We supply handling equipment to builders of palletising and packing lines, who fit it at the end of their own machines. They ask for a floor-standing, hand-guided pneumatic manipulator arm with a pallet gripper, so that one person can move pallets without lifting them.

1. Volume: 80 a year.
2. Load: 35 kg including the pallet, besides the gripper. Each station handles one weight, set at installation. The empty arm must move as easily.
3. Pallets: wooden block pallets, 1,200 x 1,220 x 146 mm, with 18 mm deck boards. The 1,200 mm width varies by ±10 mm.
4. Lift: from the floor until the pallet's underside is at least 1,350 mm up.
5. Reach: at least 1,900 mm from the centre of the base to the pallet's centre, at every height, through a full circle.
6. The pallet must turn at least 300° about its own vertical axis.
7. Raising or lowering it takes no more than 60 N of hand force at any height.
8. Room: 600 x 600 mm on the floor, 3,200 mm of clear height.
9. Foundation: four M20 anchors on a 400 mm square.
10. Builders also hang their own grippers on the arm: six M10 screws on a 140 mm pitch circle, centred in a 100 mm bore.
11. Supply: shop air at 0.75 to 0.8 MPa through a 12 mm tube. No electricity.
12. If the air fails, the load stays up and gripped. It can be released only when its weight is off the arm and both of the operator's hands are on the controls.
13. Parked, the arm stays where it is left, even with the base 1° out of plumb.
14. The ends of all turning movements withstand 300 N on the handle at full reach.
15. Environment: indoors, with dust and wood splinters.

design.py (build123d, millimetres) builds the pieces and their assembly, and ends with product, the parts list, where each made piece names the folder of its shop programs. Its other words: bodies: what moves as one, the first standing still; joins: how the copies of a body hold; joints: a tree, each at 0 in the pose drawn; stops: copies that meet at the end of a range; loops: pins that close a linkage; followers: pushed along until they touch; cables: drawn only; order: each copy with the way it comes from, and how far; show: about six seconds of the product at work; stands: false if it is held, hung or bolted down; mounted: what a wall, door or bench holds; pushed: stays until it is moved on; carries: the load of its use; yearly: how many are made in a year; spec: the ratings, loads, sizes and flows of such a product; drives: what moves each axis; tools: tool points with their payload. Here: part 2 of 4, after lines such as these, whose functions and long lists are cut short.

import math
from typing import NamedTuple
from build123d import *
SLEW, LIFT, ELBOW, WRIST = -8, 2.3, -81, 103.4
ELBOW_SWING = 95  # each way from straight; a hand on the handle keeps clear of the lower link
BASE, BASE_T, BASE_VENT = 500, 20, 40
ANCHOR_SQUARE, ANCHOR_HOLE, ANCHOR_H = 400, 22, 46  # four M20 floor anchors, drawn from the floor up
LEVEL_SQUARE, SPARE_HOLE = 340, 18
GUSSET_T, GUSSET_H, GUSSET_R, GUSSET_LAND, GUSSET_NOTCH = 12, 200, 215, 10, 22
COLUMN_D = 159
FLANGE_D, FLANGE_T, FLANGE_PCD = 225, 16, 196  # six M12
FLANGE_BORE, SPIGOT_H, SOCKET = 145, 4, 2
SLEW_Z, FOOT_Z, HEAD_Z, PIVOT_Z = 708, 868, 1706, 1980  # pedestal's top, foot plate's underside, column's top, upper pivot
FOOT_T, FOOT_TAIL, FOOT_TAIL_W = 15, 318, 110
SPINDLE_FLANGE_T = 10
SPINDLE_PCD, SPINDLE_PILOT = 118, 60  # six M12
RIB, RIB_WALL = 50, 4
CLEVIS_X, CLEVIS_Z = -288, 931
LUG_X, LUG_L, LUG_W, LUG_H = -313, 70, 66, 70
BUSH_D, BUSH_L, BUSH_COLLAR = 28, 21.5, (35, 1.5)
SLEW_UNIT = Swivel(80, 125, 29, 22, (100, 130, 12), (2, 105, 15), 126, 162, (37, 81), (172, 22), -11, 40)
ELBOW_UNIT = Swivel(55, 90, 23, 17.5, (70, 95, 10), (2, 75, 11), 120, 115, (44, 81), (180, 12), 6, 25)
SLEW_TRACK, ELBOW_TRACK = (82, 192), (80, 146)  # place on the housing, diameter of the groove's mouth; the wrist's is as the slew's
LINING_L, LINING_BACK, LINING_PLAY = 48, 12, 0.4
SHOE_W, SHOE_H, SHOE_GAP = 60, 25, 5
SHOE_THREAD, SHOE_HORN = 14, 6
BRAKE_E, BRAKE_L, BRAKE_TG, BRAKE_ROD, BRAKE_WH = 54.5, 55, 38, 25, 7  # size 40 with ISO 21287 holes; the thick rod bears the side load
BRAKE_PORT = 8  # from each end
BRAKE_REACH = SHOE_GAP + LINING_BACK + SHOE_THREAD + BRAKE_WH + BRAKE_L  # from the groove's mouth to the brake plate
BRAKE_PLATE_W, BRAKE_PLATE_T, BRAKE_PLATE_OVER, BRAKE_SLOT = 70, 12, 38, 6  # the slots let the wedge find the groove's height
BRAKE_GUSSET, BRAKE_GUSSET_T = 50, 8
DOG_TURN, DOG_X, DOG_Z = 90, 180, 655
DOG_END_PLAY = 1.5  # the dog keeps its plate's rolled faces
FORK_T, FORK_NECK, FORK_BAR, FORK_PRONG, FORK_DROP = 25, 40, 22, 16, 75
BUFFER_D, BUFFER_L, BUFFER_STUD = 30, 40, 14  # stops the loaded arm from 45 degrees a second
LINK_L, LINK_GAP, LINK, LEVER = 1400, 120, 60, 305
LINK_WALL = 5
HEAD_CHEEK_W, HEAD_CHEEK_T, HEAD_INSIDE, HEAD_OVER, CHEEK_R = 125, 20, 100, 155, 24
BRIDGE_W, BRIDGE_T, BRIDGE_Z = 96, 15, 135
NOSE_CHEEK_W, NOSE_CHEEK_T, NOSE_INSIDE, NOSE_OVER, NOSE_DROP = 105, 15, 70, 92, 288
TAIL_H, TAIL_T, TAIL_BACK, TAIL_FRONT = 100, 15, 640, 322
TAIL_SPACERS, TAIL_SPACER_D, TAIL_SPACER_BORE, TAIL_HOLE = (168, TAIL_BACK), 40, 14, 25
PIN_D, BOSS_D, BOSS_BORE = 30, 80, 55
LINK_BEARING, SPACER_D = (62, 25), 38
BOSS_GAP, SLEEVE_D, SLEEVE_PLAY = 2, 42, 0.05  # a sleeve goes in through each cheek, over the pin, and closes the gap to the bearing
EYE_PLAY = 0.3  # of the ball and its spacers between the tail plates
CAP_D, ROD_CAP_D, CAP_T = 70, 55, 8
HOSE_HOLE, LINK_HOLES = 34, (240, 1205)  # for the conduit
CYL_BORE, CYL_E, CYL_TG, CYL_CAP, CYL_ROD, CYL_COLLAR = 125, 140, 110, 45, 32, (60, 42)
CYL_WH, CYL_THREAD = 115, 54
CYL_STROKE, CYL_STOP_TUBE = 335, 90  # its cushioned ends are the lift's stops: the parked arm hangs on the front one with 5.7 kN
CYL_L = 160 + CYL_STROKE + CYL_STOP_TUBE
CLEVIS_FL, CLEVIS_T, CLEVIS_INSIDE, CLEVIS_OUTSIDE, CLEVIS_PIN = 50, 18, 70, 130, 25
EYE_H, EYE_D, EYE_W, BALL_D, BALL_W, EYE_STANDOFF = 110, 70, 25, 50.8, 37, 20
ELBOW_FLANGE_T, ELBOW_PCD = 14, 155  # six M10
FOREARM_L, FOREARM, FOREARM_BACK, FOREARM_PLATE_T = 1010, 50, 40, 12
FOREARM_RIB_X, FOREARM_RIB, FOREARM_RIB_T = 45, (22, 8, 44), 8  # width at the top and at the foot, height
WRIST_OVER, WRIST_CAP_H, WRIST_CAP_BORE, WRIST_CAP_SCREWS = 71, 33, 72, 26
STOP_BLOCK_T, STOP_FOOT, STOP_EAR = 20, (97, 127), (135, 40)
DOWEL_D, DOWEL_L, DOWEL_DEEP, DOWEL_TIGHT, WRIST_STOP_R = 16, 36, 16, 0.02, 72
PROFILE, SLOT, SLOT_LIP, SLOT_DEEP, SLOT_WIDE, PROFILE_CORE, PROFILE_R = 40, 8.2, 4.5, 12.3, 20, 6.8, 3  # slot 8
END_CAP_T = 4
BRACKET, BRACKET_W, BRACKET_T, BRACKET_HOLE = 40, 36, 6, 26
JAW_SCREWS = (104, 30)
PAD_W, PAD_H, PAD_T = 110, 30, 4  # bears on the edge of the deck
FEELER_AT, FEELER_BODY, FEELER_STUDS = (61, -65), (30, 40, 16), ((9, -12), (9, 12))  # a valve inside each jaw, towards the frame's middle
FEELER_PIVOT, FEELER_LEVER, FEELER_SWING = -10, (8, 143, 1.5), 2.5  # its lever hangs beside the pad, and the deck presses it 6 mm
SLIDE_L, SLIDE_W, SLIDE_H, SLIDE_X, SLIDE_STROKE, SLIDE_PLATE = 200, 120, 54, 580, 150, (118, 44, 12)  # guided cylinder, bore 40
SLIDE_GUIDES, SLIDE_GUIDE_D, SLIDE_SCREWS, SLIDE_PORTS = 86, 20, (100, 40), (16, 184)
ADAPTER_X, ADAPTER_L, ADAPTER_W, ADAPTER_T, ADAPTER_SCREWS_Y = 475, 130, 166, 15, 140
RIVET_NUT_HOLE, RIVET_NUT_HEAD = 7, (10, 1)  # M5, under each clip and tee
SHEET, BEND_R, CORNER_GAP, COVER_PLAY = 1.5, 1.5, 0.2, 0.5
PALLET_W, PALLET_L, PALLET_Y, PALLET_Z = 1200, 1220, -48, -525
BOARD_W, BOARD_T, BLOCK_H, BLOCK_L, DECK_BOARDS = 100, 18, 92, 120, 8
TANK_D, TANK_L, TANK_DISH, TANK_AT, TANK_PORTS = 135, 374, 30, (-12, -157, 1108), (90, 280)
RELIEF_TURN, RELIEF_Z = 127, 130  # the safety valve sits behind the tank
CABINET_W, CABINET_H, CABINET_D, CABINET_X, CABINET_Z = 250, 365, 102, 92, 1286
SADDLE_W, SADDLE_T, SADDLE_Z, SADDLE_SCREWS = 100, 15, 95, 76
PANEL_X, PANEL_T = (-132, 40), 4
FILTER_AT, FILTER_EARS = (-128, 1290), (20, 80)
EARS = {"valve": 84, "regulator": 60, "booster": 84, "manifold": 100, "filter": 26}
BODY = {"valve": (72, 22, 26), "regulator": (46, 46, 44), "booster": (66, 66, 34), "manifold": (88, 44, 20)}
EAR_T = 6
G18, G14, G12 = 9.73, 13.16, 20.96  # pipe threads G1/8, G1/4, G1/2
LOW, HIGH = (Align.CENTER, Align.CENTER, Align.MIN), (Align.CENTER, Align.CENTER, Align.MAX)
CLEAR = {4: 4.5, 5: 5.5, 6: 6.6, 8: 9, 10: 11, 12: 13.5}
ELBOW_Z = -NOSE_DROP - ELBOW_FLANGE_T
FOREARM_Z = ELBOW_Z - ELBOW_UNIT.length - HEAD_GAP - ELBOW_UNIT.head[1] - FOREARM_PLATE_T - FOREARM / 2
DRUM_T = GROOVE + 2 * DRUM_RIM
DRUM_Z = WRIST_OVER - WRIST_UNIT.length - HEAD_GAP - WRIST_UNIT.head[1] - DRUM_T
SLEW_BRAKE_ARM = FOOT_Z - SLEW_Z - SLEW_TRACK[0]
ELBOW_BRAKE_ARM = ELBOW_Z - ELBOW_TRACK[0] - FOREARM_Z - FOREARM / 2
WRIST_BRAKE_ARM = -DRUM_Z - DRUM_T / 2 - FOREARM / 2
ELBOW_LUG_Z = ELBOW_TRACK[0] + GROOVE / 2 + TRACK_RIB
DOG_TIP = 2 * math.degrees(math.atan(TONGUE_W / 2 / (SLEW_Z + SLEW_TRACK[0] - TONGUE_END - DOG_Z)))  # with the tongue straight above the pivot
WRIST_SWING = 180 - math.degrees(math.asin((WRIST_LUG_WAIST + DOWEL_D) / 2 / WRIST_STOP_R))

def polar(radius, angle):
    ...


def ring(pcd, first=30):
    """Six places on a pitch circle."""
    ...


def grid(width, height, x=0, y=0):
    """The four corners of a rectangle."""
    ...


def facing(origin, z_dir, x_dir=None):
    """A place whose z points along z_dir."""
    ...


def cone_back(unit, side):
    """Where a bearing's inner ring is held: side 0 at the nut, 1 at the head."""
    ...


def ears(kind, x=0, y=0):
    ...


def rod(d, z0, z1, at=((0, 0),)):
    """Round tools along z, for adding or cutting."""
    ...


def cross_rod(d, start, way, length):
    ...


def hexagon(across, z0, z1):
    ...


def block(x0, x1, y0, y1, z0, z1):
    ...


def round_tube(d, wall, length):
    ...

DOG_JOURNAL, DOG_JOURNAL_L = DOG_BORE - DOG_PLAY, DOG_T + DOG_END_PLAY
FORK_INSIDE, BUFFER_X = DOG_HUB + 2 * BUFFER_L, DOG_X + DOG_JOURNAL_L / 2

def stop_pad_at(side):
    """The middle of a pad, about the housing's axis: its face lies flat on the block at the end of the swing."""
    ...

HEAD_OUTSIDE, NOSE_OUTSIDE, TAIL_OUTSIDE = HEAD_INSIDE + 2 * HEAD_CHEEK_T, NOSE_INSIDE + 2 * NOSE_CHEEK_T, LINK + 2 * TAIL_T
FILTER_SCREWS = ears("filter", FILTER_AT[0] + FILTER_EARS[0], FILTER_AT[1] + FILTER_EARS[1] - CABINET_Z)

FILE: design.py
def make_filter_panel():
    with BuildPart() as panel:
        with BuildSketch():
            with Locations((sum(PANEL_X) / 2, 0)):
                RectangleRounded(PANEL_X[1] - PANEL_X[0], CABINET_H, 4)
        extrude(amount=PANEL_T)
        with Locations(FILTER_SCREWS):
            Hole(4 / 2)  # M4
    return panel.part



SOCKET_HEAD = {4: (7, 3), 5: (8.5, 4), 6: (10, 5), 8: (13, 6), 10: (16, 8), 12: (18, 10)}  # ISO 4762: head, key
BUTTON_HEAD = {5: (9.5, 2.75, 3), 6: (10.5, 3.3, 4), 8: (14, 4.4, 5), 12: (21, 6.6, 8)}  # ISO 7380: head, height, key


def turned(*outline):
    """A round part from its half section, (radius, z) corner by corner."""
    with BuildPart() as part:
        with BuildSketch(Plane.XZ):
            Polygon(*outline, align=None)
        revolve(axis=Axis.Z)
    return part.part


def shank(d, length):
    return [(0, -length), (d / 2 - 0.6, -length), (d / 2, 0.6 - length)]


def make_cap_screw(d, length):
    head, key = SOCKET_HEAD[d]
    with BuildPart() as screw:
        add(turned(*shank(d, length), (d / 2, 0), (head / 2, 0), (head / 2, 0.9 * d), (head / 2 - 0.1 * d, d), (0, d)))
        add(hexagon(key, 0.45 * d, d), mode=Mode.SUBTRACT)
    return screw.part


def make_button_screw(d, length):
    head, high, key = BUTTON_HEAD[d]
    with BuildPart() as screw:
        add(turned(*shank(d, length), (d / 2, 0), (head / 2, 0), (head / 2, 0.15 * high), (0.45 * head, 0.4 * high), (0.22 * head, high), (0, high)))
        add(hexagon(key, 0.4 * high, high), mode=Mode.SUBTRACT)
    return screw.part


def make_countersunk_screw(d, length):
    with BuildPart() as screw:
        add(turned(*shank(d, length), (d / 2, -0.62 * d), (1.12 * d, 0), (0, 0)))
        add(hexagon(0.6 * d, -0.44 * d, 0), mode=Mode.SUBTRACT)
    return screw.part


def make_tapping_screw(length):
    with BuildPart() as screw:
        add(turned((0, -length), (0.4, -length), (2.1, 3.4 - length), (2.1, 0), (4, 0), (4, 2), (2.6, 3.5), (0, 3.5)))
        add([block(-2, 2, -0.5, 0.5, 1.6, 4), block(-0.5, 0.5, -2, 2, 1.6, 4)], mode=Mode.SUBTRACT)
    return screw.part


def make_weld_stud():
    """ISO 13918 PT, M4 x 25."""
    return turned((0, 0), (2.75, 0), (2.75, 0.75), (2.5, 1), (2, 1), (2, 24.6), (1.6, 25), (0, 25))


def make_buffer():
    """It seats on z = 0; its M8 stud points to -z."""
    r = BUFFER_D / 2
    return turned(*shank(8, BUFFER_STUD), (4, 0), (r, 0), (r, BUFFER_L - 1), (r - 1, BUFFER_L), (0, BUFFER_L))


def make_nut(d, across, high):
    with BuildPart() as nut:
        add(hexagon(across, 0, high))
        cut = 0.06 * across
        add(turned((d / 2, 0), (across / 2, 0), (0.6 * across, cut), (0.6 * across, high - cut), (across / 2, high), (d / 2, high)), mode=Mode.INTERSECT)
    return nut.part


def make_washer(bore, outside, thickness):
    return round_tube(outside, (outside - bore) / 2, thickness)


def make_anchor_stud():
    return turned((0, 0), (10, 0), (10, ANCHOR_H - 1.5), (8.5, ANCHOR_H), (0, ANCHOR_H))


def make_dowel():
    r = DOWEL_D / 2
    return turned((0, 0), (r - 0.8, 0), (r, 0.8), (r, DOWEL_L - 0.8), (r - 0.8, DOWEL_L), (0, DOWEL_L))


def raceway(unit, z):
    """The radius of a cup's raceway, z from its back."""
    return unit.outside / 2 - 0.1 * (unit.outside - unit.bore) + (z - unit.cup) * math.tan(math.radians(15))


def make_cup(unit):
    return turned((raceway(unit, 0), 0), (unit.outside / 2 - 1, 0), (unit.outside / 2, 1), (unit.outside / 2, unit.cup), (raceway(unit, unit.cup), unit.cup))


def make_cone(unit):
    """The inner ring with the envelope of its rollers and cage."""
    r, wall, rib = unit.bore / 2, (unit.outside - unit.bore) / 2, unit.width - 4
    return turned((r, 0), (r + 0.3 * wall, 0), (r + 0.3 * wall, 2), (raceway(unit, 2) - 0.04, 2), (raceway(unit, rib) - 0.04, rib),
                  (r + 0.5 * wall, rib), (r + 0.5 * wall, unit.width), (r + 1, unit.width), (r, unit.width - 1))


def make_seal(unit):
    """The air side lies on z = 0."""
    r, outside, w = unit.seal[0] / 2, unit.seal[1] / 2, unit.seal[2]
    return turned((outside - 0.7, 0), (outside, 0.1 * w), (outside, w), (outside - 3, w), (outside - 3, 0.28 * w), (r + 0.4 * w, 0.28 * w),
                  (r + 0.4 * w, 0.9 * w), (r + 0.2 * w, 0.9 * w), (r, 0.6 * w), (r + 0.2 * w, 0.28 * w), (r + 0.22 * w, 0))


def make_locknut(unit):
    _, outside, high = unit.nut
    with BuildPart() as nut:
        add(turned((unit.bore / 2, 0), (outside / 2 - 5, 0), (outside / 2, 3), (outside / 2, high), (unit.bore / 2, high)))
        with PolarLocations(outside / 2, 4):
            Box(6, 7, high, align=LOW, mode=Mode.SUBTRACT)
    return nut.part


def make_link_bearing_outer():
    outside, w = LINK_BEARING[0] / 2, LINK_BEARING[1]
    return turned((20.05, 0.6), (26, 0.6), (26, 0), (outside - 0.6, 0), (outside, 0.6), (outside, w - 0.6), (outside - 0.6, w), (26, w), (26, w - 0.6), (20.05, w - 0.6),
                  (20.05, w - 4), (26.05, w - 5), (26.05, 5), (20.05, 4))


def make_link_bearing_inner():
    """The inner ring with the envelope of its rollers."""
    w = LINK_BEARING[1]
    return turned((PIN_D / 2, 0), (20, 0), (20, 4.03), (26, 5.03), (26, w - 5.03), (20, w - 4.03), (20, w), (PIN_D / 2, w))


def make_bush():
    """The collar lies on z = 0."""
    r, (collar, t) = CLEVIS_PIN / 2 + 0.03, BUSH_COLLAR
    return turned((r, t - BUSH_L), (BUSH_D / 2, t - BUSH_L), (BUSH_D / 2, 0), (collar / 2, 0), (collar / 2, t), (r, t))


def make_lift_cylinder():
    """The rear face lies on z = 0, the ports face +y."""
    with BuildPart() as body:
        for z0, z1, more in ((0, CYL_CAP, 1), (CYL_CAP, CYL_L - CYL_CAP, 0), (CYL_L - CYL_CAP, CYL_L, 1)):
            with BuildSketch(Plane.XY.offset(z0)):
                Circle(CYL_E / 2 - 2 + more)
                with GridLocations(CYL_TG, CYL_TG, 2, 2):
                    Circle((CYL_E - CYL_TG) / 2 - 1 + more)
                for turn in (45, -45):
                    Rectangle(CYL_TG * math.sqrt(2), CYL_E - CYL_TG - 4 + more, rotation=turn)
                if more:
                    Rectangle(44, CYL_E)
            extrude(amount=z1 - z0)
        add(rod(CYL_COLLAR[0], CYL_L, CYL_L + CYL_COLLAR[1]))
        add(rod(CYL_BORE, CYL_CAP, CYL_L - CYL_CAP) + rod(CYL_ROD + 0.2, CYL_CAP, CYL_L + CYL_COLLAR[1]), mode=Mode.SUBTRACT)
        add(rod(12, 0, 22, grid(CYL_TG, CYL_TG)) + rod(12, CYL_L - 22, CYL_L, grid(CYL_TG, CYL_TG)), mode=Mode.SUBTRACT)
        for z, inner in ((CYL_CAP / 2, CYL_CAP), (CYL_L - CYL_CAP / 2, CYL_L - CYL_CAP)):
            add([cross_rod(G12, (0, CYL_E / 2, z), (0, -1, 0), 30), *rod(12, min(z, inner), max(z, inner), [(0, CYL_E / 2 - 22)])], mode=Mode.SUBTRACT)
    return body.part


def make_lift_rod():
    """The shoulder under its thread lies on z = 0; piston and stop tube are drawn as one."""
    low = CYL_CAP - CYL_L - CYL_WH
    piston = CYL_L - 2 * CYL_CAP - CYL_STROKE
    with BuildPart() as shaft:
        add(rod(CYL_BORE - 0.2, low, low + piston) + rod(CYL_ROD, low, 0) + rod(27, 0, CYL_THREAD))
        add([block(x, x + 5, -20, 20, -14, 0) for x in (-18.5, 13.5)], mode=Mode.SUBTRACT)
    return shaft.part


def make_clevis():
    """The pin's axis is y."""
    with BuildPart() as clevis:
        with BuildSketch(Plane.XZ):
            Circle(CLEVIS_PIN)
            Rectangle(2 * CLEVIS_PIN, CLEVIS_FL, align=(Align.CENTER, Align.MIN))
            Circle(CLEVIS_PIN / 2, mode=Mode.SUBTRACT)
        extrude(amount=CLEVIS_OUTSIDE / 2, both=True)
        Box(CYL_E, CLEVIS_INSIDE, 4 * CLEVIS_FL, mode=Mode.SUBTRACT)
        with BuildSketch(Plane.XY.offset(CLEVIS_FL)):
            RectangleRounded(CYL_E, CYL_E, 14)
            with GridLocations(CYL_TG, CYL_TG, 2, 2):
                Circle(CLEAR[12] / 2, mode=Mode.SUBTRACT)
        extrude(amount=-CLEVIS_T)
    return clevis.part


def make_clevis_pin():
    r, half = CLEVIS_PIN / 2 - 0.02, CLEVIS_OUTSIDE / 2
    groove = [(r, -half - 1.3), (11.95, -half - 1.3), (11.95, -half), (r, -half)]  # for a DIN 471 circlip
    return turned((0, -half - 5), (r - 1, -half - 5), (r, -half - 4), *groove, (r, half), (15, half), (15, half + 4), (0, half + 4))


def make_circlip():
    with BuildPart() as clip:
        with BuildSketch():
            with Locations((0, -0.7)):
                Circle(14.3)
            with Locations((0, 13.5)):
                RectangleRounded(11, 5.6, 2)
            Circle(11.95, mode=Mode.SUBTRACT)
            Rectangle(2, 20, align=(Align.CENTER, Align.MIN), mode=Mode.SUBTRACT)
        extrude(amount=1.2)
    return clip.part


def make_rod_end():
    """The ball's bore is y, the shank points to -z."""
    with BuildPart() as eye:
        add([cross_rod(EYE_D, (0, -EYE_W / 2, 0), (0, 1, 0), EYE_W), *rod(40, -EYE_H, -EYE_D / 2 + 5), hexagon(41, -EYE_H, 15 - EYE_H)])
        add(rod(27, -EYE_H, 51 - EYE_H), mode=Mode.SUBTRACT)
        Sphere(BALL_D / 2 + 0.03, mode=Mode.SUBTRACT)
    return eye.part


def make_rod_end_ball():
    with BuildPart() as ball:
        Sphere(BALL_D / 2)
        Box(BALL_D, BALL_D, BALL_W, mode=Mode.INTERSECT)
        Hole(PIN_D / 2 + 0.01)
    return ball.part


BRAKE_PORTS_Z, BRAKE_THREAD = (BRAKE_PORT, BRAKE_L - BRAKE_PORT), 14  # to set and to free


def make_brake_cylinder():
    """The rear face lies on z = 0, the ports face +y."""
    with BuildPart() as body:
        with BuildSketch():
            RectangleRounded(BRAKE_E, BRAKE_E, 6)
            with GridLocations(BRAKE_E, 16, 2, 2):
                Rectangle(6, 4, mode=Mode.SUBTRACT)  # sensor slots
        extrude(amount=BRAKE_L)
        add(rod(6, 0, BRAKE_THREAD, grid(BRAKE_TG, BRAKE_TG)) + rod(5.1, 0, BRAKE_L, grid(BRAKE_TG, BRAKE_TG)), mode=Mode.SUBTRACT)
        add(rod(40, 14, BRAKE_L - 14) + rod(BRAKE_ROD + 0.1, 14, BRAKE_L), mode=Mode.SUBTRACT)
        add([cross_rod(G18, (0, BRAKE_E / 2, z), (0, -1, 0), 12) for z in BRAKE_PORTS_Z] + rod(3, *BRAKE_PORTS_Z, [(0, 17)]), mode=Mode.SUBTRACT)
    return body.part


def make_brake_rod():
    top = BRAKE_L + BRAKE_WH
    with BuildPart() as shaft:
        add(rod(39.9, 14, BRAKE_L - 24) + rod(BRAKE_ROD, 14, top) + rod(12, top, top + SHOE_THREAD - 1))
        add([block(x, x + 3, -10, 10, top - 6, top) for x in (-14, 11)], mode=Mode.SUBTRACT)  # spanner flats
    return shaft.part


SLIDE_TOP_HOLES = grid(*SLIDE_SCREWS, ADAPTER_X - SLIDE_X)


def make_jaw_cylinder():
    """The front face lies on x = 0; the rods come out along +x."""
    with BuildPart() as body:
        with BuildSketch(Plane.YZ):
            RectangleRounded(SLIDE_W, SLIDE_H, 2)
            with GridLocations(SLIDE_W, 22, 2, 2):
                Rectangle(4, 4, mode=Mode.SUBTRACT)  # sensor slots
            with GridLocations(SLIDE_GUIDES, 0, 2, 1):
                Circle(SLIDE_GUIDE_D / 2 + 0.04, mode=Mode.SUBTRACT)
        extrude(amount=-SLIDE_L)
        add([cross_rod(40, (-14, 0, 0), (-1, 0, 0), SLIDE_L - 24), cross_rod(16.1, (0, 0, 0), (-1, 0, 0), 14)], mode=Mode.SUBTRACT)
        add(rod(8, SLIDE_H / 2 - 12, SLIDE_H / 2, SLIDE_TOP_HOLES), mode=Mode.SUBTRACT)
        ports = [(-x, 0) for x in SLIDE_PORTS]
        add(rod(G18, SLIDE_H / 2 - 6.5, SLIDE_H / 2, ports) + rod(3, 0, SLIDE_H / 2, ports), mode=Mode.SUBTRACT)
    return body.part


def make_jaw_slide():
    """Plate, guide rods and piston; the plate's back lies on x = 0, 2 from the body when drawn in."""
    wide, high, thick = SLIDE_PLATE
    with BuildPart() as slide:
        with BuildSketch(Plane.YZ):
            RectangleRounded(wide, high, 3)
            with GridLocations(*JAW_SCREWS, 2, 2):
                Circle(8 / 2, mode=Mode.SUBTRACT)  # M8
        extrude(amount=thick)
        add([cross_rod(SLIDE_GUIDE_D, (0, side * SLIDE_GUIDES / 2, 0), (-1, 0, 0), SLIDE_L + 80) for side in (-1, 1)])
        add([cross_rod(16, (0, 0, 0), (-1, 0, 0), SLIDE_L - 8), cross_rod(39.9, (8 - SLIDE_L, 0, 0), (1, 0, 0), SLIDE_L - 24 - SLIDE_STROKE)])
    return slide.part


DECK = 10  # between the two outlets of a twin elbow


def make_elbow_fitting(thread, tube, outlets=1):
    """It seats on z = 0; the tube goes in from +x, at a height of 1.6 and a reach of 2.5 of its size."""
    size = max(tube, 8)
    levels = [1.6 * size + k * DECK for k in range(outlets)]
    with BuildPart() as fitting:
        add([*rod(thread, -0.75 * size, 0), hexagon(thread + 3, 0, 0.6 * size), *rod(1.75 * max(tube, 6), 0, levels[-1] + 0.9 * max(tube, 6))])
        add([cross_rod(1.7 * max(tube, 5), (0, 0, z), (1, 0, 0), 2.5 * size) for z in levels])
        add(rod(0.7 * tube, -size, levels[-1] + 0.4 * tube) + [cross_rod(tube + 0.2, (0, 0, z), (1, 0, 0), 2.5 * size) for z in levels], mode=Mode.SUBTRACT)
    return fitting.part


def make_blocking_valve():
    with BuildPart() as valve:
        add(make_elbow_fitting(G12, 12))
        add([*rod(26, 30, 48), *rod(10, 48, 58)])
        add(rod(4.2, 46, 58), mode=Mode.SUBTRACT)  # pilot port
    return valve.part


CHECK_VALVE_L = 28


def make_check_valve():
    with BuildPart() as valve:
        add([*rod(G12, -10, 0), hexagon(25, 0, CHECK_VALVE_L)])
        add(rod(G12, CHECK_VALVE_L - 11, CHECK_VALVE_L) + rod(10, -10, CHECK_VALVE_L), mode=Mode.SUBTRACT)
    return valve.part


TAPPING_AT = (20, 9)  # reach and height of its 4 mm port


def make_tapping():
    reach, z = TAPPING_AT
    with BuildPart() as adapter:
        add(cross_rod(9, (10, 0, z), (1, 0, 0), reach - 10))
        add(make_check_valve())
        add(cross_rod(4.2, (0, 0, z), (1, 0, 0), reach), mode=Mode.SUBTRACT)
    return adapter.part


def make_silencer():
    with BuildPart() as silencer:
        add([*rod(G12, -9, 0), hexagon(24, 0, 6), turned((0, 6), (10.5, 6), (8, 26), (0, 26))])
    return silencer.part


TANK_NOZZLE, RELIEF_NOZZLE, RELIEF_WAY = TANK_D / 2 + 28, TANK_D / 2 + 10, (*polar(1, RELIEF_TURN), 0)


def make_tank():
    """Its bottom is the origin; the ports face -x, and two feet reach the column."""
    r = TANK_D / 2
    column = (-TANK_AT[0], -TANK_AT[1])
    with BuildPart() as tank:
        for wall, mode in ((0, Mode.ADD), (3, Mode.SUBTRACT)):
            with BuildSketch(Plane.XZ):
                with Locations((0, TANK_DISH), (0, TANK_L - TANK_DISH)):
                    Ellipse(r - wall, TANK_DISH - wall)
                with Locations((0, TANK_L / 2)):
                    Rectangle(2 * (r - wall), TANK_L - 2 * TANK_DISH)
                Rectangle(r, TANK_L, align=(Align.MIN, Align.MIN), mode=Mode.INTERSECT)
            revolve(axis=Axis.Z, mode=mode)
            if mode == Mode.ADD:
                add([seam for z in (TANK_DISH + 8, TANK_L - TANK_DISH - 13) for seam in rod(TANK_D + 2, z, z + 5)])
                add([cross_rod(32, (0, 0, z), (-1, 0, 0), TANK_NOZZLE) for z in TANK_PORTS] + rod(24, -12, 10))
                add(cross_rod(22, (0, 0, RELIEF_Z), RELIEF_WAY, RELIEF_NOZZLE))
                add([block(column[0] - 20, column[0] + 20, 0, column[1] - 60, z - 6, z + 6) for z in (60, TANK_L - 60)])
                add(rod(COLUMN_D, 0, TANK_L, [column]), mode=Mode.SUBTRACT)
        add([cross_rod(G12, (0, 0, z), (-1, 0, 0), TANK_NOZZLE) for z in TANK_PORTS] + rod(G14, -12, 12), mode=Mode.SUBTRACT)
        add(cross_rod(G14, (0, 0, RELIEF_Z), RELIEF_WAY, RELIEF_NOZZLE), mode=Mode.SUBTRACT)
    return tank.part


def make_drain_valve():
    with BuildPart() as valve:
        add([*rod(G14, -9, 0), hexagon(20, 0, 33), cross_rod(9, (0, 0, 18), (0, 1, 0), 20), block(-12, 12, 20, 27, 14, 22)])
        add(rod(6, -9, 13) + rod(6, 23, 33), mode=Mode.SUBTRACT)  # shut
    return valve.part


def make_safety_valve():
    with BuildPart() as valve:
        add([*rod(G14, -9, 0), hexagon(17, 0, 9), *rod(16, 9, 34), *rod(4, 34, 38), *rod(12, 38, 42)])
        add([*rod(6, -9, 8), cross_rod(5, (-10, 0, 15), (1, 0, 0), 20)], mode=Mode.SUBTRACT)  # inlet and vents
    return valve.part


# Each unit: its kind of body, and the push-in ports on its face (x, y and tube). Exhausts vent through built-in silencers.
JAW_PORTS_X = (-32, -16, 16, 32)
UNITS = {
    "Selector valve": ("valve", {"pilot": (-28, 0, 4), "out": (-14, 0, 6), "loaded": (0, 0, 6), "empty": (14, 0, 6)}),
    "Clamp valve": ("valve", {"close pilot": (-28, 0, 4), "close": (-14, 0, 6), "in": (0, 0, 6), "open": (14, 0, 6), "open pilot": (28, 0, 4)}),
    "Brake valve": ("manifold", {"pilot": (-35, -11, 4), "sense": (-21, -11, 4), "in": (-7, -11, 6), "slew set": (14, -11, 4), "slew free": (28, -11, 4),
                                 "arm set": (-21, 11, 4), "arm free": (-7, 11, 4), "run": (14, 11, 4), "blocking": (28, 11, 4)}),
    "Sensing valve": ("valve", {"in": (-28, 0, 4), "sense": (0, 0, 4), "out": (28, 0, 4)}),
    "Interlock valve": ("valve", {"in": (-28, 0, 4), "gauge": (-10, 0, 4), "sense": (10, 0, 4), "out": (28, 0, 4)}),
    "Precision regulator": ("regulator", {"in": (-12, 0, 6), "out": (12, 12, 6)}),
    "Piloted regulator": ("booster", {"in": (-16, -8, 12), "out": (16, -8, 12), "pilot": (0, 20, 6)}),
    "Manifold": ("manifold", {"in": (28, -11, 12), "lift": (-28, 11, 12), "empty": (-21, -11, 6), "loaded": (-3, -11, 6), "handle": (28, 11, 6), "interlock": (-7, 11, 4)}),
    "Jaw regulator": ("valve", {"out": (-28, 0, 6), "feelers": (-7, 0, 4), "handle": (7, 0, 4), "in": (28, 0, 6)}),
    "Jaw manifold": ("manifold", {f"{line}{end}": (x, y, 6) for line, y in (("close", -13), ("open", 13))
                                  for end, x in zip(("", " 1", " 2", " 3", " 4"), (0, *JAW_PORTS_X))}),
}
PORT_H = 10


def make_air_unit(piece):
    """A block on z = 0 with two ears for M4 screws, and its ports on top."""
    kind, ports = UNITS[piece]
    length, width, high = BODY[kind]
    with BuildPart() as unit:
        with BuildSketch():
            SlotCenterToCenter(EARS[kind], 12)
        extrude(amount=EAR_T)
        Box(length, width, high, align=LOW)
        with Locations(ears(kind)):
            Hole(CLEAR[4] / 2)
        for x, y, tube in ports.values():
            add(rod(tube + 6, high, high + PORT_H, [(x, y)]))
            add(rod(tube + 0.2, high - 6, high + PORT_H, [(x, y)]), mode=Mode.SUBTRACT)
    return unit.part


def make_regulator():
    _, width, high = BODY["regulator"]
    with BuildPart() as regulator:
        add(make_air_unit("Precision regulator"))
        add([cross_rod(d, (0, width / 2, high / 2), (0, 1, 0), length) for d, length in ((40, 35), (12, 50))])  # bonnet and screw
        add(cross_rod(28, (0, width / 2 + 48, high / 2), (0, 1, 0), 16))  # knob
    return regulator.part


FILTER_PORT, FILTER_TAPPING, FILTER_DRAIN = (26, -32, 30), (-30, 0), -119


def make_filter_regulator():
    """Its bracket lies on z = 0, y is up; the ports point down, beside the bowl, and the inlet's 6 mm tapping to the back."""
    x, y, z = FILTER_PORT
    with BuildPart() as unit:
        add([block(0, 40, 0, 88, 0, EAR_T), block(-40, 40, -20, 22, 0, 56)])
        add([cross_rod(30, (0, -20, z), (0, -1, 0), 85), cross_rod(10, (0, FILTER_DRAIN, z), (0, 1, 0), 14), cross_rod(30, (0, 22, z), (0, 1, 0), 48)])
        add([cross_rod(19, (side * x, -20, z), (0, -1, 0), -y - 20) for side in (-1, 1)])
        add([cross_rod(12.2, (side * x, y, z), (0, 1, 0), 22) for side in (-1, 1)] + rod(CLEAR[4], 0, EAR_T, ears("filter", *FILTER_EARS)), mode=Mode.SUBTRACT)
        add([*rod(6.2, 0, 14, [FILTER_TAPPING]), cross_rod(6.2, (0, FILTER_DRAIN, z), (0, 1, 0), 12)], mode=Mode.SUBTRACT)
    return unit.part


HAND_VALVE_BACK, TOGGLE_Z, TOGGLE_TILT, PADDLE_TURN = -30, 7, 10, 45


def make_hand_valve(toggle):
    """The panel's face is z = 0; two 4 mm ports at the back."""
    with BuildPart() as valve:
        add([block(-9, 9, -14, 14, HAND_VALVE_BACK, -SHEET), *rod(12, -SHEET, 10)])
        add(rod(4.2, HAND_VALVE_BACK, HAND_VALVE_BACK + 12, [(0, -7), (0, 7)]), mode=Mode.SUBTRACT)
        if toggle:
            with Locations((0, 0, TOGGLE_Z)):
                Sphere(3.03, mode=Mode.SUBTRACT)
                Cone(1.7, 2.5, 4, align=LOW, mode=Mode.SUBTRACT)
        else:
            add(rod(6.06, 2, 10) + rod(8.06, -0.03, 2.03), mode=Mode.SUBTRACT)
    return valve.part


def make_toggle():
    with BuildPart() as lever:
        with Locations(Location((0, 0, TOGGLE_Z), (0, TOGGLE_TILT, 0))):
            Sphere(3)
            Cone(1.5, 2.2, 21, align=LOW)
    return lever.part


def make_paddle_stem():
    return turned((0, 0), (4, 0), (4, 2), (3, 2), (3, 16), (0, 16))


def make_paddle():
    with BuildPart() as lever:
        with BuildSketch(Plane.XY.offset(12)):
            with Locations((17, 0)):
                SlotOverall(52, 11)
            with Locations((0, 0), (36, 0)):
                Circle(8)
        extrude(amount=6)
        add(rod(6, 12, 16), mode=Mode.SUBTRACT)
    return lever.part


FEELER_PORTS, FEELER_AXIS = ((4, 9), (13, 9)), (0, FEELER_PIVOT, PAD_T - FEELER_LEVER[2] / 2)  # the ports' y and z, on the -x side


def feeler_studs(hand):
    return [(hand * x, y) for x, y in FEELER_STUDS]


def make_feeler_valve(hand=1):
    """It lies on z = 0, and y is up. With hand -1 its ports are on the +x side."""
    (wide, high, thick), half = FEELER_BODY, FEELER_LEVER[0] / 2 + 0.1
    with BuildPart() as valve:
        Box(wide, high, thick, align=LOW)
        add(rod(CLEAR[4], 0, thick, feeler_studs(hand)) + rod(6, 0, 1.5, feeler_studs(hand)), mode=Mode.SUBTRACT)
        add([cross_rod(4.2, (-hand * wide / 2, y, z), (hand, 0, 0), 12) for y, z in FEELER_PORTS], mode=Mode.SUBTRACT)
        add([block(-half, half, -high / 2, FEELER_PIVOT + 3, 1, 7), cross_rod(3.06, (-6.1, *FEELER_AXIS[1:]), (1, 0, 0), 12.2)], mode=Mode.SUBTRACT)
    return valve.part


def make_feeler_lever():
    """Pressed, its face is flush with the pad's."""
    wide, length, thick = FEELER_LEVER
    with BuildPart() as lever:
        add([block(-wide / 2, wide / 2, FEELER_PIVOT - length, FEELER_PIVOT, PAD_T - thick, PAD_T), cross_rod(3, (-6, *FEELER_AXIS[1:]), (1, 0, 0), 12)])
    return lever.part


def make_gauge():
    with BuildPart() as gauge:
        add(turned((0, -38), (8, -38), (8, -26), (20, -26), (20, 0), (23, 0), (23, 3), (21, 5), (19, 5), (19, 1), (0, 1)))
        add(cross_rod(4.2, (0, 0, -32), (0, -1, 0), 10), mode=Mode.SUBTRACT)  # push-in port
    return gauge.part


def make_gauge_dial():
    with BuildPart() as dial:
        add(rod(38, 1, 2) + rod(4, 2, 3))
        with Locations(Location((0, 0, 2), (0, 0, 50)) * Pos(6, 0, 0)):
            Box(20, 1, 0.6, align=LOW)
        with Locations((0, 0, 2)):
            with PolarLocations(16, 11, -45, 270, endpoint=True):
                Box(3, 0.6, 0.6, mode=Mode.SUBTRACT)
    return dial.part


CONDUIT, GLAND_H = 20, 38


def make_gland():
    with BuildPart() as gland:
        add([*rod(32, -11, 0), hexagon(36, 0, 8), turned((0, 8), (16, 8), (16, 18), (17, 18), (17, GLAND_H - 6), (14, GLAND_H), (0, GLAND_H))])
        Hole((CONDUIT + 0.4) / 2)
    return gland.part


def make_grommet(hole, bore, wall):
    """Its barb lies under z = 0, its collar on the wall."""
    r = hole / 2
    return turned((bore / 2, -1.5), (r - 0.3, -1.5), (r + 0.5, -0.4), (r + 0.5, 0), (r, 0), (r, wall), (r + 2.5, wall), (r + 2.5, wall + 1.5), (bore / 2, wall + 1.5))


CLIP_AXIS, CLIP_FLOOR, CLIP_L, TEE_L, TEE_STEM = 18, 5, 36, 50, 32


def conduit_holder(length, stem=0):
    """The conduit runs along x, and a tee's branch along +y."""
    runs = [(Plane.YZ.offset(-length / 2), length)] + [(Plane.XZ.offset(-stem), stem)] * bool(stem)
    with BuildPart() as holder:
        for plane, reach in runs:
            with BuildSketch(plane):
                with Locations((0, 16.5)):
                    RectangleRounded(31, 33, 3)
            extrude(amount=reach)
        add([cross_rod(CONDUIT + 0.4, plane.origin + (0, 0, CLIP_AXIS), plane.z_dir, reach - 8 * k) for k, (plane, reach) in enumerate(runs)], mode=Mode.SUBTRACT)
        if stem:
            add(cross_rod(CONDUIT - 4, (0, 0, CLIP_AXIS), (0, 1, 0), stem), mode=Mode.SUBTRACT)
        add(rod(CLEAR[5], 0, 33) + rod(10.5, 0, RIVET_NUT_HEAD[1]) + rod(10.5, CLIP_FLOOR, 33), mode=Mode.SUBTRACT)
    return holder.part


def make_conduit_clip():
    return conduit_holder(CLIP_L)


def make_conduit_tee():
    return conduit_holder(TEE_L, TEE_STEM)


def make_rivet_nut():
    """Its head lies on z = 0."""
    r, (head, high) = RIVET_NUT_HOLE / 2, RIVET_NUT_HEAD
    return turned((2.5, -14.5), (r - 0.4, -14.5), (r, -14.1), (r, 0), (head / 2, 0), (head / 2, high), (2.8, high), (2.8, -9), (2.5, -9))


def make_bracket():
    """Its corner is the y axis; it lies on z = 0 and leans on x = 0."""
    with BuildPart() as bracket:
        with BuildSketch(Plane.XZ):
            Polygon((0, 0), (BRACKET, 0), (BRACKET, BRACKET_T), (BRACKET_T, BRACKET), (0, BRACKET), align=None)
        extrude(amount=BRACKET_W / 2, both=True)
        add(block(BRACKET_T, BRACKET, 4 - BRACKET_W / 2, BRACKET_W / 2 - 4, BRACKET_T, BRACKET), mode=Mode.SUBTRACT)
        add([*rod(CLEAR[8], 0, BRACKET_T, [(BRACKET_HOLE, 0)]), cross_rod(CLEAR[8], (0, 0, PROFILE / 2), (1, 0, 0), BRACKET_T)], mode=Mode.SUBTRACT)
    return bracket.part


def make_slot_nut():
    """Its shoulders lie on z = 0, the slot runs along x."""
    side = [(4.35, -6.4), (6.75, -4), (6.75, 0), (3.9, 0), (3.9, 1.2)]
    with BuildPart() as nut:
        with BuildSketch(Plane.YZ.offset(-8)):
            Polygon(*side, *[(-y, z) for y, z in side[::-1]], align=None)
        extrude(amount=22)
        Hole(8 / 2)
    return nut.part


def make_end_cap(cells):
    with BuildPart() as cap:
        with BuildSketch():
            RectangleRounded(cells * PROFILE, PROFILE, PROFILE_R)
        extrude(amount=END_CAP_T)
        with GridLocations(PROFILE, 0, cells, 1):
            Cylinder(PROFILE_CORE / 2 + 0.03, 10, align=HIGH)
    return cap.part


TIE_ROOM = 6.5  # for the tubes under the profile


def make_tie(cells):
    with BuildPart() as tie:
        with BuildSketch(Plane.YZ):
            with Locations((0, -TIE_ROOM / 2)):
                RectangleRounded(cells * PROFILE + 2.6, PROFILE + TIE_ROOM + 2.6, PROFILE_R + 1.3)
                RectangleRounded(cells * PROFILE, PROFILE + TIE_ROOM, PROFILE_R, mode=Mode.SUBTRACT)
        extrude(amount=2.4, both=True)
        add(block(-4, 4, -cells * PROFILE / 2 - 6, -cells * PROFILE / 2 - 0.5, -PROFILE / 2 - 8, -PROFILE / 2))
    return tie.part


def make_pallet():
    """The top of its deck is z = 0."""
    across, along = (PALLET_W - BOARD_W) / 2, (PALLET_L - BLOCK_L) / 2
    with BuildPart() as pallet:
        with GridLocations(2 * across / (DECK_BOARDS - 1), 0, DECK_BOARDS, 1):
            Box(BOARD_W, PALLET_L, BOARD_T, align=HIGH)
        with Locations((0, 0, -BOARD_T)):
            with GridLocations(0, along, 1, 3):
                Box(PALLET_W, BLOCK_L, BOARD_T, align=HIGH)
        with Locations((0, 0, -2 * BOARD_T)):
            with GridLocations(across, along, 3, 3):
                Box(BOARD_W, BLOCK_L, BLOCK_H, align=HIGH)
        with Locations((0, 0, -2 * BOARD_T - BLOCK_H)):
            with GridLocations(across, 0, 3, 1):
                Box(BOARD_W, PALLET_L, BOARD_T, align=HIGH)
    return pallet.part


# ======== Where everything goes
# The machine screws that hold pieces together, the brakes' shoes and the buffers are set with medium thread locker.

X, Y, Z, NX, NY, NZ = (1, 0, 0), (0, 1, 0), (0, 0, 1), (-1, 0, 0), (0, -1, 0), (0, 0, -1)
UPRIGHT, OVER = Rot(90, 0, 0), Rot(180, 0, 0)
FLOOR = Location()
TURRET = Rot(0, 0, SLEW)
UPPER = TURRET * Pos(0, 0, PIVOT_Z) * Rot(0, -LIFT, 0)
LOWER = TURRET * Pos(0, 0, PIVOT_Z - LINK_GAP) * Rot(0, -LIFT, 0)
NOSE = TURRET * Pos(polar(LINK_L, LIFT)[0], 0, PIVOT_Z + polar(LINK_L, LIFT)[1])
FORE = NOSE * Pos(0, 0, FOREARM_Z) * Rot(0, 0, ELBOW)
TOOL = FORE * Pos(FOREARM_L, 0, DRUM_Z) * Rot(0, 0, WRIST)
CABINET = TURRET * facing((CABINET_X, 0, CABINET_Z), X, Y)
TANK = TURRET * Pos(*TANK_AT)
FILTER = TURRET * facing((FILTER_AT[0], COLUMN_D / 2, FILTER_AT[1]), NY, X)


def cylinder_line(lift):
    """From the clevis pin to the rod's pin: length, and lean from upright."""
    x, z = polar(-LEVER, lift)
    return math.hypot(x - CLEVIS_X, PIVOT_Z + z - CLEVIS_Z), math.degrees(math.atan2(x - CLEVIS_X, PIVOT_Z + z - CLEVIS_Z))

def lift_at(span):
    """The lift at which the cylinder's two pins are this far apart."""
    x, z = -CLEVIS_X, PIVOT_Z - CLEVIS_Z
    return math.degrees(math.atan2(z, x) - math.acos((LEVER**2 + x**2 + z**2 - span**2) / (2 * LEVER * math.hypot(x, z))))


CYL_SPAN, CYL_LEAN = cylinder_line(LIFT)
CYL_SHUT = CLEVIS_FL + CYL_L + CYL_WH + EYE_STANDOFF + EYE_H
LIFT_ENDS = [lift_at(span) - LIFT for span in (CYL_SHUT + CYL_STROKE, CYL_SHUT)]  # 33 degrees each way from level
CYLINDER = TURRET * Pos(CLEVIS_X, 0, CLEVIS_Z) * Rot(0, CYL_LEAN, 0)

PLACES, BODIES, JOINS, JOINTS, DRIVES, STOPS = {}, {"base": []}, [], [], [], []


def point(frame, p=(0, 0, 0)):
    return [round(v, 3) for v in (frame * Pos(*p)).position]


def way(frame, d):
    return [round(v, 6) for v in (frame * Pos(Vector(*d).normalized())).position - frame.position]


def fit(piece, body, *places):
    """Gives a body copies of a piece, and returns their names."""
    known = PLACES.setdefault(piece, [])
    names = [f"{piece}-{len(known) + k + 1}" for k in range(len(places))]
    known.extend(places)
    BODIES.setdefault(body, []).extend(names)
    return names


def place(name):
    piece, _, number = name.rpartition("-")
    return PLACES[piece][int(number) - 1]


def join(kind, firsts, seconds):
    JOINS.extend([a, b, kind] for a in firsts for b in seconds)


def put(names, side=Z, travel=50, frame=None):
    """Steps that bring copies in from a side of their own, or of the frame."""
    steps = {}
    for name in names:
        steps.setdefault(tuple(way(frame or place(name), side)), []).append(name)
    return [{"put": copies, "from": list(d), "travel": travel} for d, copies in steps.items()]


def put_round(names, frame, travel, out=350):
    """Steps for screws and nuts round a column: each comes in from its side, and then along its own axis."""
    steps = []
    for name in names:
        spot = (frame.inverse() * place(name)).position
        steps.append({"put": [name], "path": [[v * travel for v in way(place(name), Z)], [v * out for v in way(frame, (spot.X, spot.Y, 0))]]})
    return steps


def group(name, first, steps, frame, side, travel):
    """What is built aside on its first piece, and then brought in."""
    return [{"group": name, "steps": [{"put": first}, *steps]}, {"put": ["@" + name], "from": way(frame, side), "travel": travel}]


def screws(piece, body, frame, spots, z, down=True, travel=60, sideways=False):
    """Screws or nuts that bear at z of the frame, driven down its z or up."""
    names = fit(piece, body, *[frame * Pos(x, y, z) * (Location() if down else OVER) for x, y in spots])
    return put_round(names, frame, travel) if sideways else put(names, Z, travel)


def hinge(name, on, moves, frame, axis, **more):
    JOINTS.append({"name": name, "type": "hinge", "on": on, "moves": moves, "at": point(frame), "axis": way(frame, axis), **more})


def slide(name, on, moves, frame, axis, **more):
    JOINTS.append({"name": name, "type": "slide", "on": on, "moves": moves, "at": point(frame), "axis": way(frame, axis), **more})


def swivel(name, unit, barrel, holder, fixed, turner, turning):
    """Both bearings, the seal, the spindle and its nut go into a housing. Returns the spindle and the steps."""
    shaft, bearings = fit(f"{name} spindle", turner, turning), []
    for seat in (Pos(0, 0, unit.backs[0]) * OVER, Pos(0, 0, unit.backs[1])):
        cup, cone = fit(f"{name} bearing cup", holder, fixed * seat), fit(f"{name} bearing cone", turner, turning * seat)
        join("press", cup, barrel)
        join("press", cone, shaft)
        bearings.append(put(cup + cone, Z, 60))  # the cup is pressed in first and its cone follows: one step here
    seal = fit(f"{name} seal", holder, fixed * Pos(0, 0, unit.length) * OVER)
    join("press", seal, barrel)
    nut = fit(f"{name} locknut", turner, turning * Pos(0, 0, cone_back(unit, 0)) * OVER)
    return shaft, bearings[1] + put(seal, NZ, 20) + put(shaft, Z, 160) + bearings[0] + put(nut, Z, 40)


BRAKE_PORTS = {}


def brake_plate_at(frame, mouth_d):
    return frame * facing((mouth_d / 2 + BRAKE_REACH, 0, 0), X, Y)


def brake(name, body, frame, mouth_d, track, wedge_piece="Brake lining", fitting_piece="Elbow fitting 4"):
    """The frame's origin is the middle of the groove, and its x points at the brake. The shoe is tight on a rod that turns freely, so the groove levels it."""
    moving, at, plate = f"{name} shoe", frame * facing((mouth_d / 2 + BRAKE_REACH, 0, 0), NX, Z), brake_plate_at(frame, mouth_d)
    barrel, piston = fit("Brake cylinder", body, at), fit("Brake rod", moving, at)
    shoe, wedge = fit("Brake shoe", moving, frame * Pos(mouth_d / 2 + SHOE_GAP + LINING_BACK, 0, 0)), fit(wedge_piece, moving, frame * Pos(SHOE_GAP, 0, 0))
    join("glue", wedge, shoe)
    BRAKE_PORTS[name] = [at * facing((0, BRAKE_E / 2, z), Y, NX) for z in BRAKE_PORTS_Z]
    slide(f"{name} brake", body, moving, at, Z, range=[0, SHOE_GAP])
    STOPS.append({"joint": f"{name} brake", "at": SHOE_GAP, "between": wedge + track})
    DRIVES.append({"joint": f"{name} brake", "by": barrel + piston, "rated": 1090, "peak": 1155, "speed": 50})  # at 0.75 and 0.8 MPa, with the spring
    steps = put(shoe, NX) + put(wedge, NX) + put(fit(fitting_piece, body, *BRAKE_PORTS[name]), Z, 20)
    spots = grid(BRAKE_TG, BRAKE_TG)
    return (group(f"{name} brake", barrel + piston, steps, frame, Y, 140)
            + screws("Washer M6", body, plate, spots, BRAKE_PLATE_T, travel=10) + screws("Screw M6x25", body, plate, spots, BRAKE_PLATE_T + 1.6, travel=30))


def grommets(piece, body, wall, *places):
    names = fit(piece, body, *places)
    join("snap", names, wall)
    return put(names, Z, 15)


def cap(body, piece, *ends):
    """A cap and its screw on each of these ends."""
    return put(fit(piece, body, *ends), Z, 20) + put(fit("Countersunk screw M10x30", body, *[end * Pos(0, 0, CAP_T - 0.1) for end in ends]), Z, 40)


def capped(body, at, outside, piece):
    return cap(body, piece, *[at * turn * Pos(0, 0, outside / 2) for turn in (Location(), OVER)])


def pivot(kind, inside, outside, link, at, barrel, holder):
    """Returns the steps that fill a link's boss, and those that pin it between the cheeks."""
    half, sides = inside / 2 - BOSS_GAP, (at, at * OVER)
    shaft, middle = fit(f"{kind} pin", holder, at), fit(f"{kind} spacer", holder, at)
    steps = []
    for side in sides:
        seat = side * Pos(0, 0, half - LINK_BEARING[1])
        outer, inner = fit("Link bearing outer", link, seat), fit("Link bearing inner", holder, seat)
        join("press", outer, barrel)
        steps += put(outer + inner, Z, 30) + (put(middle, NZ, 100) if side is at else [])
    sleeves = fit(f"{kind} sleeve", holder, *[side * Pos(0, 0, half) for side in sides])
    return steps, put(shaft, Z, outside + 20) + put(sleeves, Z, 30) + capped(holder, at, outside, "Pivot cap")


def cheeks(piece, body, frame, inside, thickness):
    return fit(piece, body, frame * Pos(0, -inside / 2, 0) * UPRIGHT, frame * Pos(0, inside / 2 + thickness, 0) * UPRIGHT)


# ---- Pedestal: a MIG weldment, anchored and levelled
base_plate = fit("Base plate", "base", FLOOR)
pedestal = fit("Pedestal tube", "base", Pos(0, 0, BASE_T))
gussets = fit("Gusset", "base", *[Rot(0, 0, 45 + 90 * k) * Pos(COLUMN_D / 2, GUSSET_T / 2, BASE_T) * UPRIGHT for k in range(4)])
pedestal_flange = fit("Column flange", "base", Pos(0, 0, SLEW_Z - FLANGE_T) * Rot(0, 0, 30))
SLEW_STOP = Rot(0, 0, DOG_TURN)
DOG_AXIS = SLEW_STOP * facing((DOG_X, 0, DOG_Z), X, Y)
dog_stub, fork = fit("Dog stub", "base", DOG_AXIS), fit("Buffer fork", "base", SLEW_STOP * Pos(0, 0, DOG_Z - FORK_DROP - FORK_T / 2))
join("weld", pedestal, base_plate + gussets + pedestal_flange + dog_stub + fork)
join("weld", base_plate, gussets)
ORDER = [{"put": base_plate}] + put(pedestal) + put(gussets, (1, 1, 0), 40) + put(dog_stub) + put(fork, X) + put(pedestal_flange)
ANCHORS = grid(ANCHOR_SQUARE, ANCHOR_SQUARE)
anchors = fit("Anchor stud", "base", *[Pos(x, y, 0) for x, y in ANCHORS])
ORDER += screws("Levelling screw M12x60", "base", FLOOR, grid(LEVEL_SQUARE, LEVEL_SQUARE), 60)
ORDER += put(anchors) + screws("Washer M20", "base", FLOOR, ANCHORS, BASE_T) + screws("Anchor nut M20", "base", FLOOR, ANCHORS, BASE_T + 3)

# ---- Slew unit
SLEW_AXIS = Pos(0, 0, SLEW_Z) * Rot(0, 0, 30)
slew_housing = fit("Slew housing", "base", SLEW_AXIS)
_, steps = swivel("Slew", SLEW_UNIT, slew_housing, "base", SLEW_AXIS, "turret", TURRET * Pos(0, 0, SLEW_Z))
ORDER += group("slew unit", slew_housing, steps, FLOOR, Z, 40) + screws("Screw M12x35", "base", SLEW_AXIS, ring(FLANGE_PCD), -FLANGE_T, False, sideways=True)
FOOT = TURRET * Pos(0, 0, FOOT_Z)
ORDER += put(fit("Spindle flange", "turret", FOOT * Pos(0, 0, -SPINDLE_FLANGE_T))) + screws("Screw M12x35", "turret", FOOT, ring(SPINDLE_PCD, 0), SPIGOT_H)
SLEW_ENDS = [DOG_TURN - SLEW - 180, DOG_TURN - SLEW + 180]  # one full turn, so that the supply hose can't wind up
hinge("slew", "base", "turret", SLEW_AXIS, Z, range=SLEW_ENDS, holds_by="hand")
buffers = fit("Buffer", "base", *[SLEW_STOP * facing((BUFFER_X, side * FORK_INSIDE / 2, DOG_Z - FORK_DROP), (0, -side, 0)) for side in (-1, 1)])
dog, DOG_END = fit("Dog", "dog", DOG_AXIS * Pos(0, 0, DOG_END_PLAY / 2)), DOG_AXIS * Pos(0, 0, DOG_JOURNAL_L)
ORDER += put(buffers, Z, 20) + put(dog) + cap("base", "Rod cap", DOG_END)
hinge("dog", "base", "dog", DOG_AXIS, Z, range=[-DOG_TIP, DOG_TIP])
STOPS += [{"joint": "dog", "at": side * DOG_TIP, "between": dog + [buffer]} for side, buffer in zip((-1, 1), buffers)]

# ---- Turning column: a MIG weldment; the tank comes with two feet for welding
foot_plate = fit("Foot plate", "turret", FOOT)
column = fit("Column tube", "turret", FOOT * Pos(0, 0, FOOT_T))
column_flange = fit("Column flange", "turret", TURRET * Pos(0, 0, HEAD_Z - FLANGE_T))
foot_rib = fit("Foot rib", "turret", FOOT * Pos(0, 0, FOOT_T + RIB / 2) * Rot(0, 0, 180))
lug = fit("Clevis lug", "turret", FOOT * Pos(LUG_X + LUG_L / 2, LUG_W / 2, FOOT_T + LUG_H / 2) * UPRIGHT)
SLEW_BRAKE = FOOT * Pos(0, 0, -SLEW_BRAKE_ARM) * Rot(0, 180, 0)
slew_brake_plate = fit("Slew brake plate", "turret", brake_plate_at(SLEW_BRAKE, SLEW_TRACK[1]))
saddles = fit("Saddle", "turret", *[TURRET * Pos(0, 0, CABINET_Z + side * SADDLE_Z - SADDLE_T / 2) for side in (-1, 1)])
panel = fit("Filter panel", "turret", TURRET * Pos(0, COLUMN_D / 2 + PANEL_T, CABINET_Z) * UPRIGHT)
tank = fit("Air tank", "turret", TANK)
join("weld", foot_plate, column + foot_rib + lug + slew_brake_plate)
join("weld", column, column_flange + foot_rib + saddles + panel + tank)
join("weld", foot_rib, lug)
CLEVIS_AXIS = CYLINDER * UPRIGHT
bushes = fit("Clevis bush", "turret", *[CLEVIS_AXIS * turn * Pos(0, 0, LUG_W / 2) for turn in (Location(), OVER)])
join("press", bushes, lug)
steps = (put(column) + put(column_flange) + put(foot_rib) + put(lug, Y) + put(slew_brake_plate, Y) + put(saddles, X) + put(panel, NZ)
         + put(tank, NY) + put(bushes, Z, 30))
ORDER += group("column", foot_plate, steps, FLOOR, Z, 140)
ORDER += screws("Button screw M12x40", "turret", FOOT, ring(FLANGE_PCD), FOOT_T, sideways=True)
ORDER += screws("Nut M12", "turret", FOOT, ring(FLANGE_PCD), -SPINDLE_FLANGE_T, False, 20, True)
ORDER += put(fit("Safety valve", "turret", TANK * facing((*polar(RELIEF_NOZZLE, RELIEF_TURN), RELIEF_Z), RELIEF_WAY)), Z, 200)
ORDER += put(fit("Filter regulator", "turret", FILTER), NX, 300)
ORDER += [{"put": fit("Screw M4x10", "turret", FILTER * Pos(x, y, EAR_T)), "path": [point(TURRET, (0, -20, 0)), point(TURRET, (-300, 0, 0))]} for x, y in ears("filter", *FILTER_EARS)]
ORDER += brake("slew", "turret", SLEW_BRAKE, SLEW_TRACK[1], slew_housing)

# ---- Head: a MIG weldment, reamed after welding
HEAD = TURRET * Pos(0, 0, PIVOT_Z)
head_flange = fit("Head flange", "turret", TURRET * Pos(0, 0, HEAD_Z))
head_cheeks = cheeks("Head cheek", "turret", HEAD, HEAD_INSIDE, HEAD_CHEEK_T)
bridge = fit("Head bridge", "turret", HEAD * Pos(0, 0, BRIDGE_Z))
join("weld", head_cheeks, head_flange + bridge)
steps = put(head_cheeks, Y) + put(bridge)
ORDER += group("head", head_flange, steps, FLOOR, Z, 30) + screws("Screw M12x35", "turret", TURRET, ring(FLANGE_PCD), HEAD_Z - FLANGE_T, False, sideways=True)

# ---- Links: MIG weldments, bored after welding
NOSE_PINNING = []
for body, frame, piece in (("lower link", LOWER, "Lower link"), ("upper arm", UPPER, "Upper link")):
    root, tip = frame * UPRIGHT, frame * Pos(LINK_L, 0, 0) * UPRIGHT
    tube = fit(piece, body, root)
    root_boss, tip_boss = fit("Head boss", body, root), fit("Nose boss", body, tip)
    join("weld", tube, root_boss + tip_boss)
    steps = put(root_boss, NX) + put(tip_boss, X)
    if body == "upper arm":
        tails = cheeks("Tail plate", body, frame, LINK, TAIL_T)
        tail_spacers = fit("Tail spacer", body, *[frame * Pos(-x, 0, 0) * UPRIGHT for x in TAIL_SPACERS])
        join("weld", tails, tube + root_boss + tail_spacers)
        steps += put(tails[:1]) + put(tail_spacers, NZ) + put(tails[1:], NZ)
    else:
        steps += grommets("Conduit grommet", body, tube, *[root * facing((x, LINK_WALL - LINK / 2, 0), NY) for x in LINK_HOLES])
    root_steps, root_pinning = pivot("Head", HEAD_INSIDE, HEAD_OUTSIDE, body, root, root_boss, "turret")
    tip_steps, tip_pinning = pivot("Nose", NOSE_INSIDE, NOSE_OUTSIDE, body, tip, tip_boss, "nose")
    ORDER += group(body, tube, steps + root_steps + tip_steps, frame, X, 820 if body == "upper arm" else 160) + root_pinning
    NOSE_PINNING += tip_pinning
hinge("lift", "turret", "upper arm", UPPER, NY, range=LIFT_ENDS)
hinge("lower pivot", "turret", "lower link", LOWER, NY)
hinge("nose pivot", "upper arm", "nose", NOSE, NY)

# ---- Lift cylinder
barrel = fit("Lift cylinder", "cylinder", CYLINDER * Pos(0, 0, CLEVIS_FL))
lift_rod = fit("Lift rod", "rod", CYLINDER * Pos(0, 0, CYL_SPAN - EYE_H - EYE_STANDOFF))
ROD_AXIS = UPPER * Pos(-LEVER, 0, 0) * UPRIGHT
eye = fit("Rod end", "rod", CYLINDER * Pos(0, 0, CYL_SPAN)) + fit("Rod end ball", "upper arm", ROD_AXIS)
LIFT_PORT = place(barrel[0]) * facing((0, CYL_E / 2, CYL_L - CYL_CAP / 2), Y, (0.6, 0, 0.8))
BLOCKING = LIFT_PORT * Pos(0, 0, CHECK_VALVE_L)
clevis = fit("Clevis", "cylinder", CYLINDER)
steps = (put(clevis, NZ) + screws("Screw M12x35", "cylinder", CYLINDER, grid(CYL_TG, CYL_TG), CLEVIS_FL - CLEVIS_T, down=False)
         + put(fit("Jam nut M27", "rod", CYLINDER * Pos(0, 0, CYL_SPAN - EYE_H - 13.5)), Z, 60) + put(eye, Z, 50, CYLINDER)
         + put(fit("Pressure tapping", "cylinder", LIFT_PORT), Z, 20) + put(fit("Blocking valve", "cylinder", BLOCKING), Z, 20)
         + put(fit("Silencer", "cylinder", place(barrel[0]) * facing((0, CYL_E / 2, CYL_CAP / 2), Y)), Z, 20))
ORDER += [{"group": "lift cylinder", "steps": [{"put": barrel + lift_rod}, *steps]},
          {"put": ["@lift cylinder"], "path": [point(TURRET, move) for move in ((-160, 0, 0), (0, 0, -140), (0, -250, 0))]}]
clevis_pin, circlip = fit("Clevis pin", "cylinder", CLEVIS_AXIS), fit("Circlip", "cylinder", CLEVIS_AXIS * Pos(0, 0, -CLEVIS_OUTSIDE / 2 - 1.25))
join("snap", circlip, clevis_pin)
ORDER += put(clevis_pin, Z, 150) + put(circlip, NZ, 15)
ORDER += put(fit("Eye spacer", "upper arm", *[ROD_AXIS * Pos(0, 0, side * (LINK + BALL_W - EYE_PLAY) / 4) for side in (-1, 1)]), Y, 90)
ORDER += put(fit("Rod pin", "upper arm", ROD_AXIS), Z, 110) + capped("upper arm", ROD_AXIS, TAIL_OUTSIDE, "Rod cap")
hinge("cylinder rock", "turret", "cylinder", CYLINDER, NY)
slide("cylinder stroke", "cylinder", "rod", CYLINDER * Pos(0, 0, CLEVIS_FL + CYL_L), Z)
STOPS += [{"joint": "lift", "at": end, "between": barrel + lift_rod} for end in LIFT_ENDS]
LIFT_AREA = math.pi / 4 * (CYL_BORE**2 - CYL_ROD**2)  # the rod side works; it has 0.75 MPa at rest, and 0.7 at full flow
# Its brake is the blocking valve on the port, which shuts the air in
DRIVES.append({"joint": "lift", "by": barrel + lift_rod, "rated": round(0.7 * LIFT_AREA * LEVER / 1000), "peak": round(0.75 * LIFT_AREA * LEVER / 1000), "speed": 20, "brake": True})

# ---- Nose and elbow unit
nose_flange = fit("Nose flange", "nose", NOSE * Pos(0, 0, ELBOW_Z))
nose_cheeks = cheeks("Nose cheek", "nose", NOSE, NOSE_INSIDE, NOSE_CHEEK_T)
join("weld", nose_flange, nose_cheeks)
ELBOW_AXIS, ELBOW_TURNING = NOSE * Pos(0, 0, ELBOW_Z) * OVER, FORE * Pos(0, 0, ELBOW_Z - FOREARM_Z) * OVER
elbow_housing = fit("Elbow housing", "nose", ELBOW_AXIS)
ELBOW_LUG = ELBOW_AXIS * Pos(0, 0, ELBOW_LUG_Z)
elbow_lug, stop_pads = fit("Elbow lug", "nose", ELBOW_LUG), fit("Stop pad", "nose", *[ELBOW_LUG * stop_pad_at(side) for side in (-1, 1)])
join("weld", elbow_lug, elbow_housing)
join("glue", stop_pads, elbow_lug)  # after painting
_, steps = swivel("Elbow", ELBOW_UNIT, elbow_housing, "nose", ELBOW_AXIS, "forearm", ELBOW_TURNING)
steps = (put(nose_cheeks, Y) + group("elbow unit", elbow_housing, put(elbow_lug, X) + put(stop_pads, Z, 40) + steps, FLOOR, NZ, 30)
         + screws("Screw M10x40", "nose", NOSE, ring(ELBOW_PCD), -NOSE_DROP)
         + screws("Nut M10", "nose", ELBOW_AXIS, ring(ELBOW_PCD), ELBOW_FLANGE_T, True, 18, True))
ORDER += group("nose", nose_flange, steps, NOSE, X, 160) + NOSE_PINNING
hinge("elbow", "nose", "forearm", FORE, Z, range=[-ELBOW_SWING - ELBOW, ELBOW_SWING - ELBOW], holds_by="hand")

# ---- Forearm and wrist unit
forearm = fit("Forearm", "forearm", FORE)
forearm_plate = fit("Forearm plate", "forearm", FORE * Pos(0, 0, FOREARM / 2))
forearm_end = fit("Forearm end", "forearm", FORE * facing((-FOREARM_BACK, 0, 0), NX))
WRIST_AXIS, WRIST_TURNING = FORE * Pos(FOREARM_L, 0, WRIST_OVER) * OVER, TOOL * Pos(0, 0, WRIST_OVER - DRUM_Z) * OVER
wrist_housing = fit("Wrist housing", "forearm", WRIST_AXIS)
ELBOW_BRAKE = FORE * Pos(0, 0, FOREARM / 2 + ELBOW_BRAKE_ARM)
WRIST_BRAKE = FORE * Pos(FOREARM_L, 0, DRUM_Z + DRUM_T / 2) * Rot(0, 180, 0)
elbow_brake_plate = fit("Elbow brake plate", "forearm", brake_plate_at(ELBOW_BRAKE, ELBOW_TRACK[1]))
wrist_brake_plate = fit("Wrist brake plate", "forearm", brake_plate_at(WRIST_BRAKE, SLEW_TRACK[1]))
brake_gusset = fit("Brake gusset", "forearm", WRIST_BRAKE * Pos(SLEW_TRACK[1] / 2 + BRAKE_REACH + BRAKE_PLATE_T, BRAKE_GUSSET_T / 2, -WRIST_BRAKE_ARM) * UPRIGHT)
wrist_lug = fit("Wrist lug", "forearm", FORE * Pos(FOREARM_L + polar(WRIST_STOP_R, WRIST_SWING)[0], 0, -FOREARM / 2) * OVER)
ribs = fit("Forearm rib", "forearm", *[FORE * Pos(FOREARM_RIB_X, 0, 0) * Rot(0, 0, turn) * Pos(FOREARM / 2, FOREARM_RIB_T / 2, FOREARM / 2) * UPRIGHT for turn in (90, -90)])
stop_block = fit("Stop block", "forearm", FORE * Rot(0, 0, 180) * Pos(0, STOP_BLOCK_T / 2, FOREARM / 2 + FOREARM_PLATE_T) * UPRIGHT)
join("weld", forearm, forearm_plate + forearm_end + ribs + wrist_housing + wrist_lug + elbow_brake_plate + wrist_brake_plate + brake_gusset)
join("weld", forearm_plate, ribs + stop_block)
join("weld", brake_gusset, wrist_brake_plate)
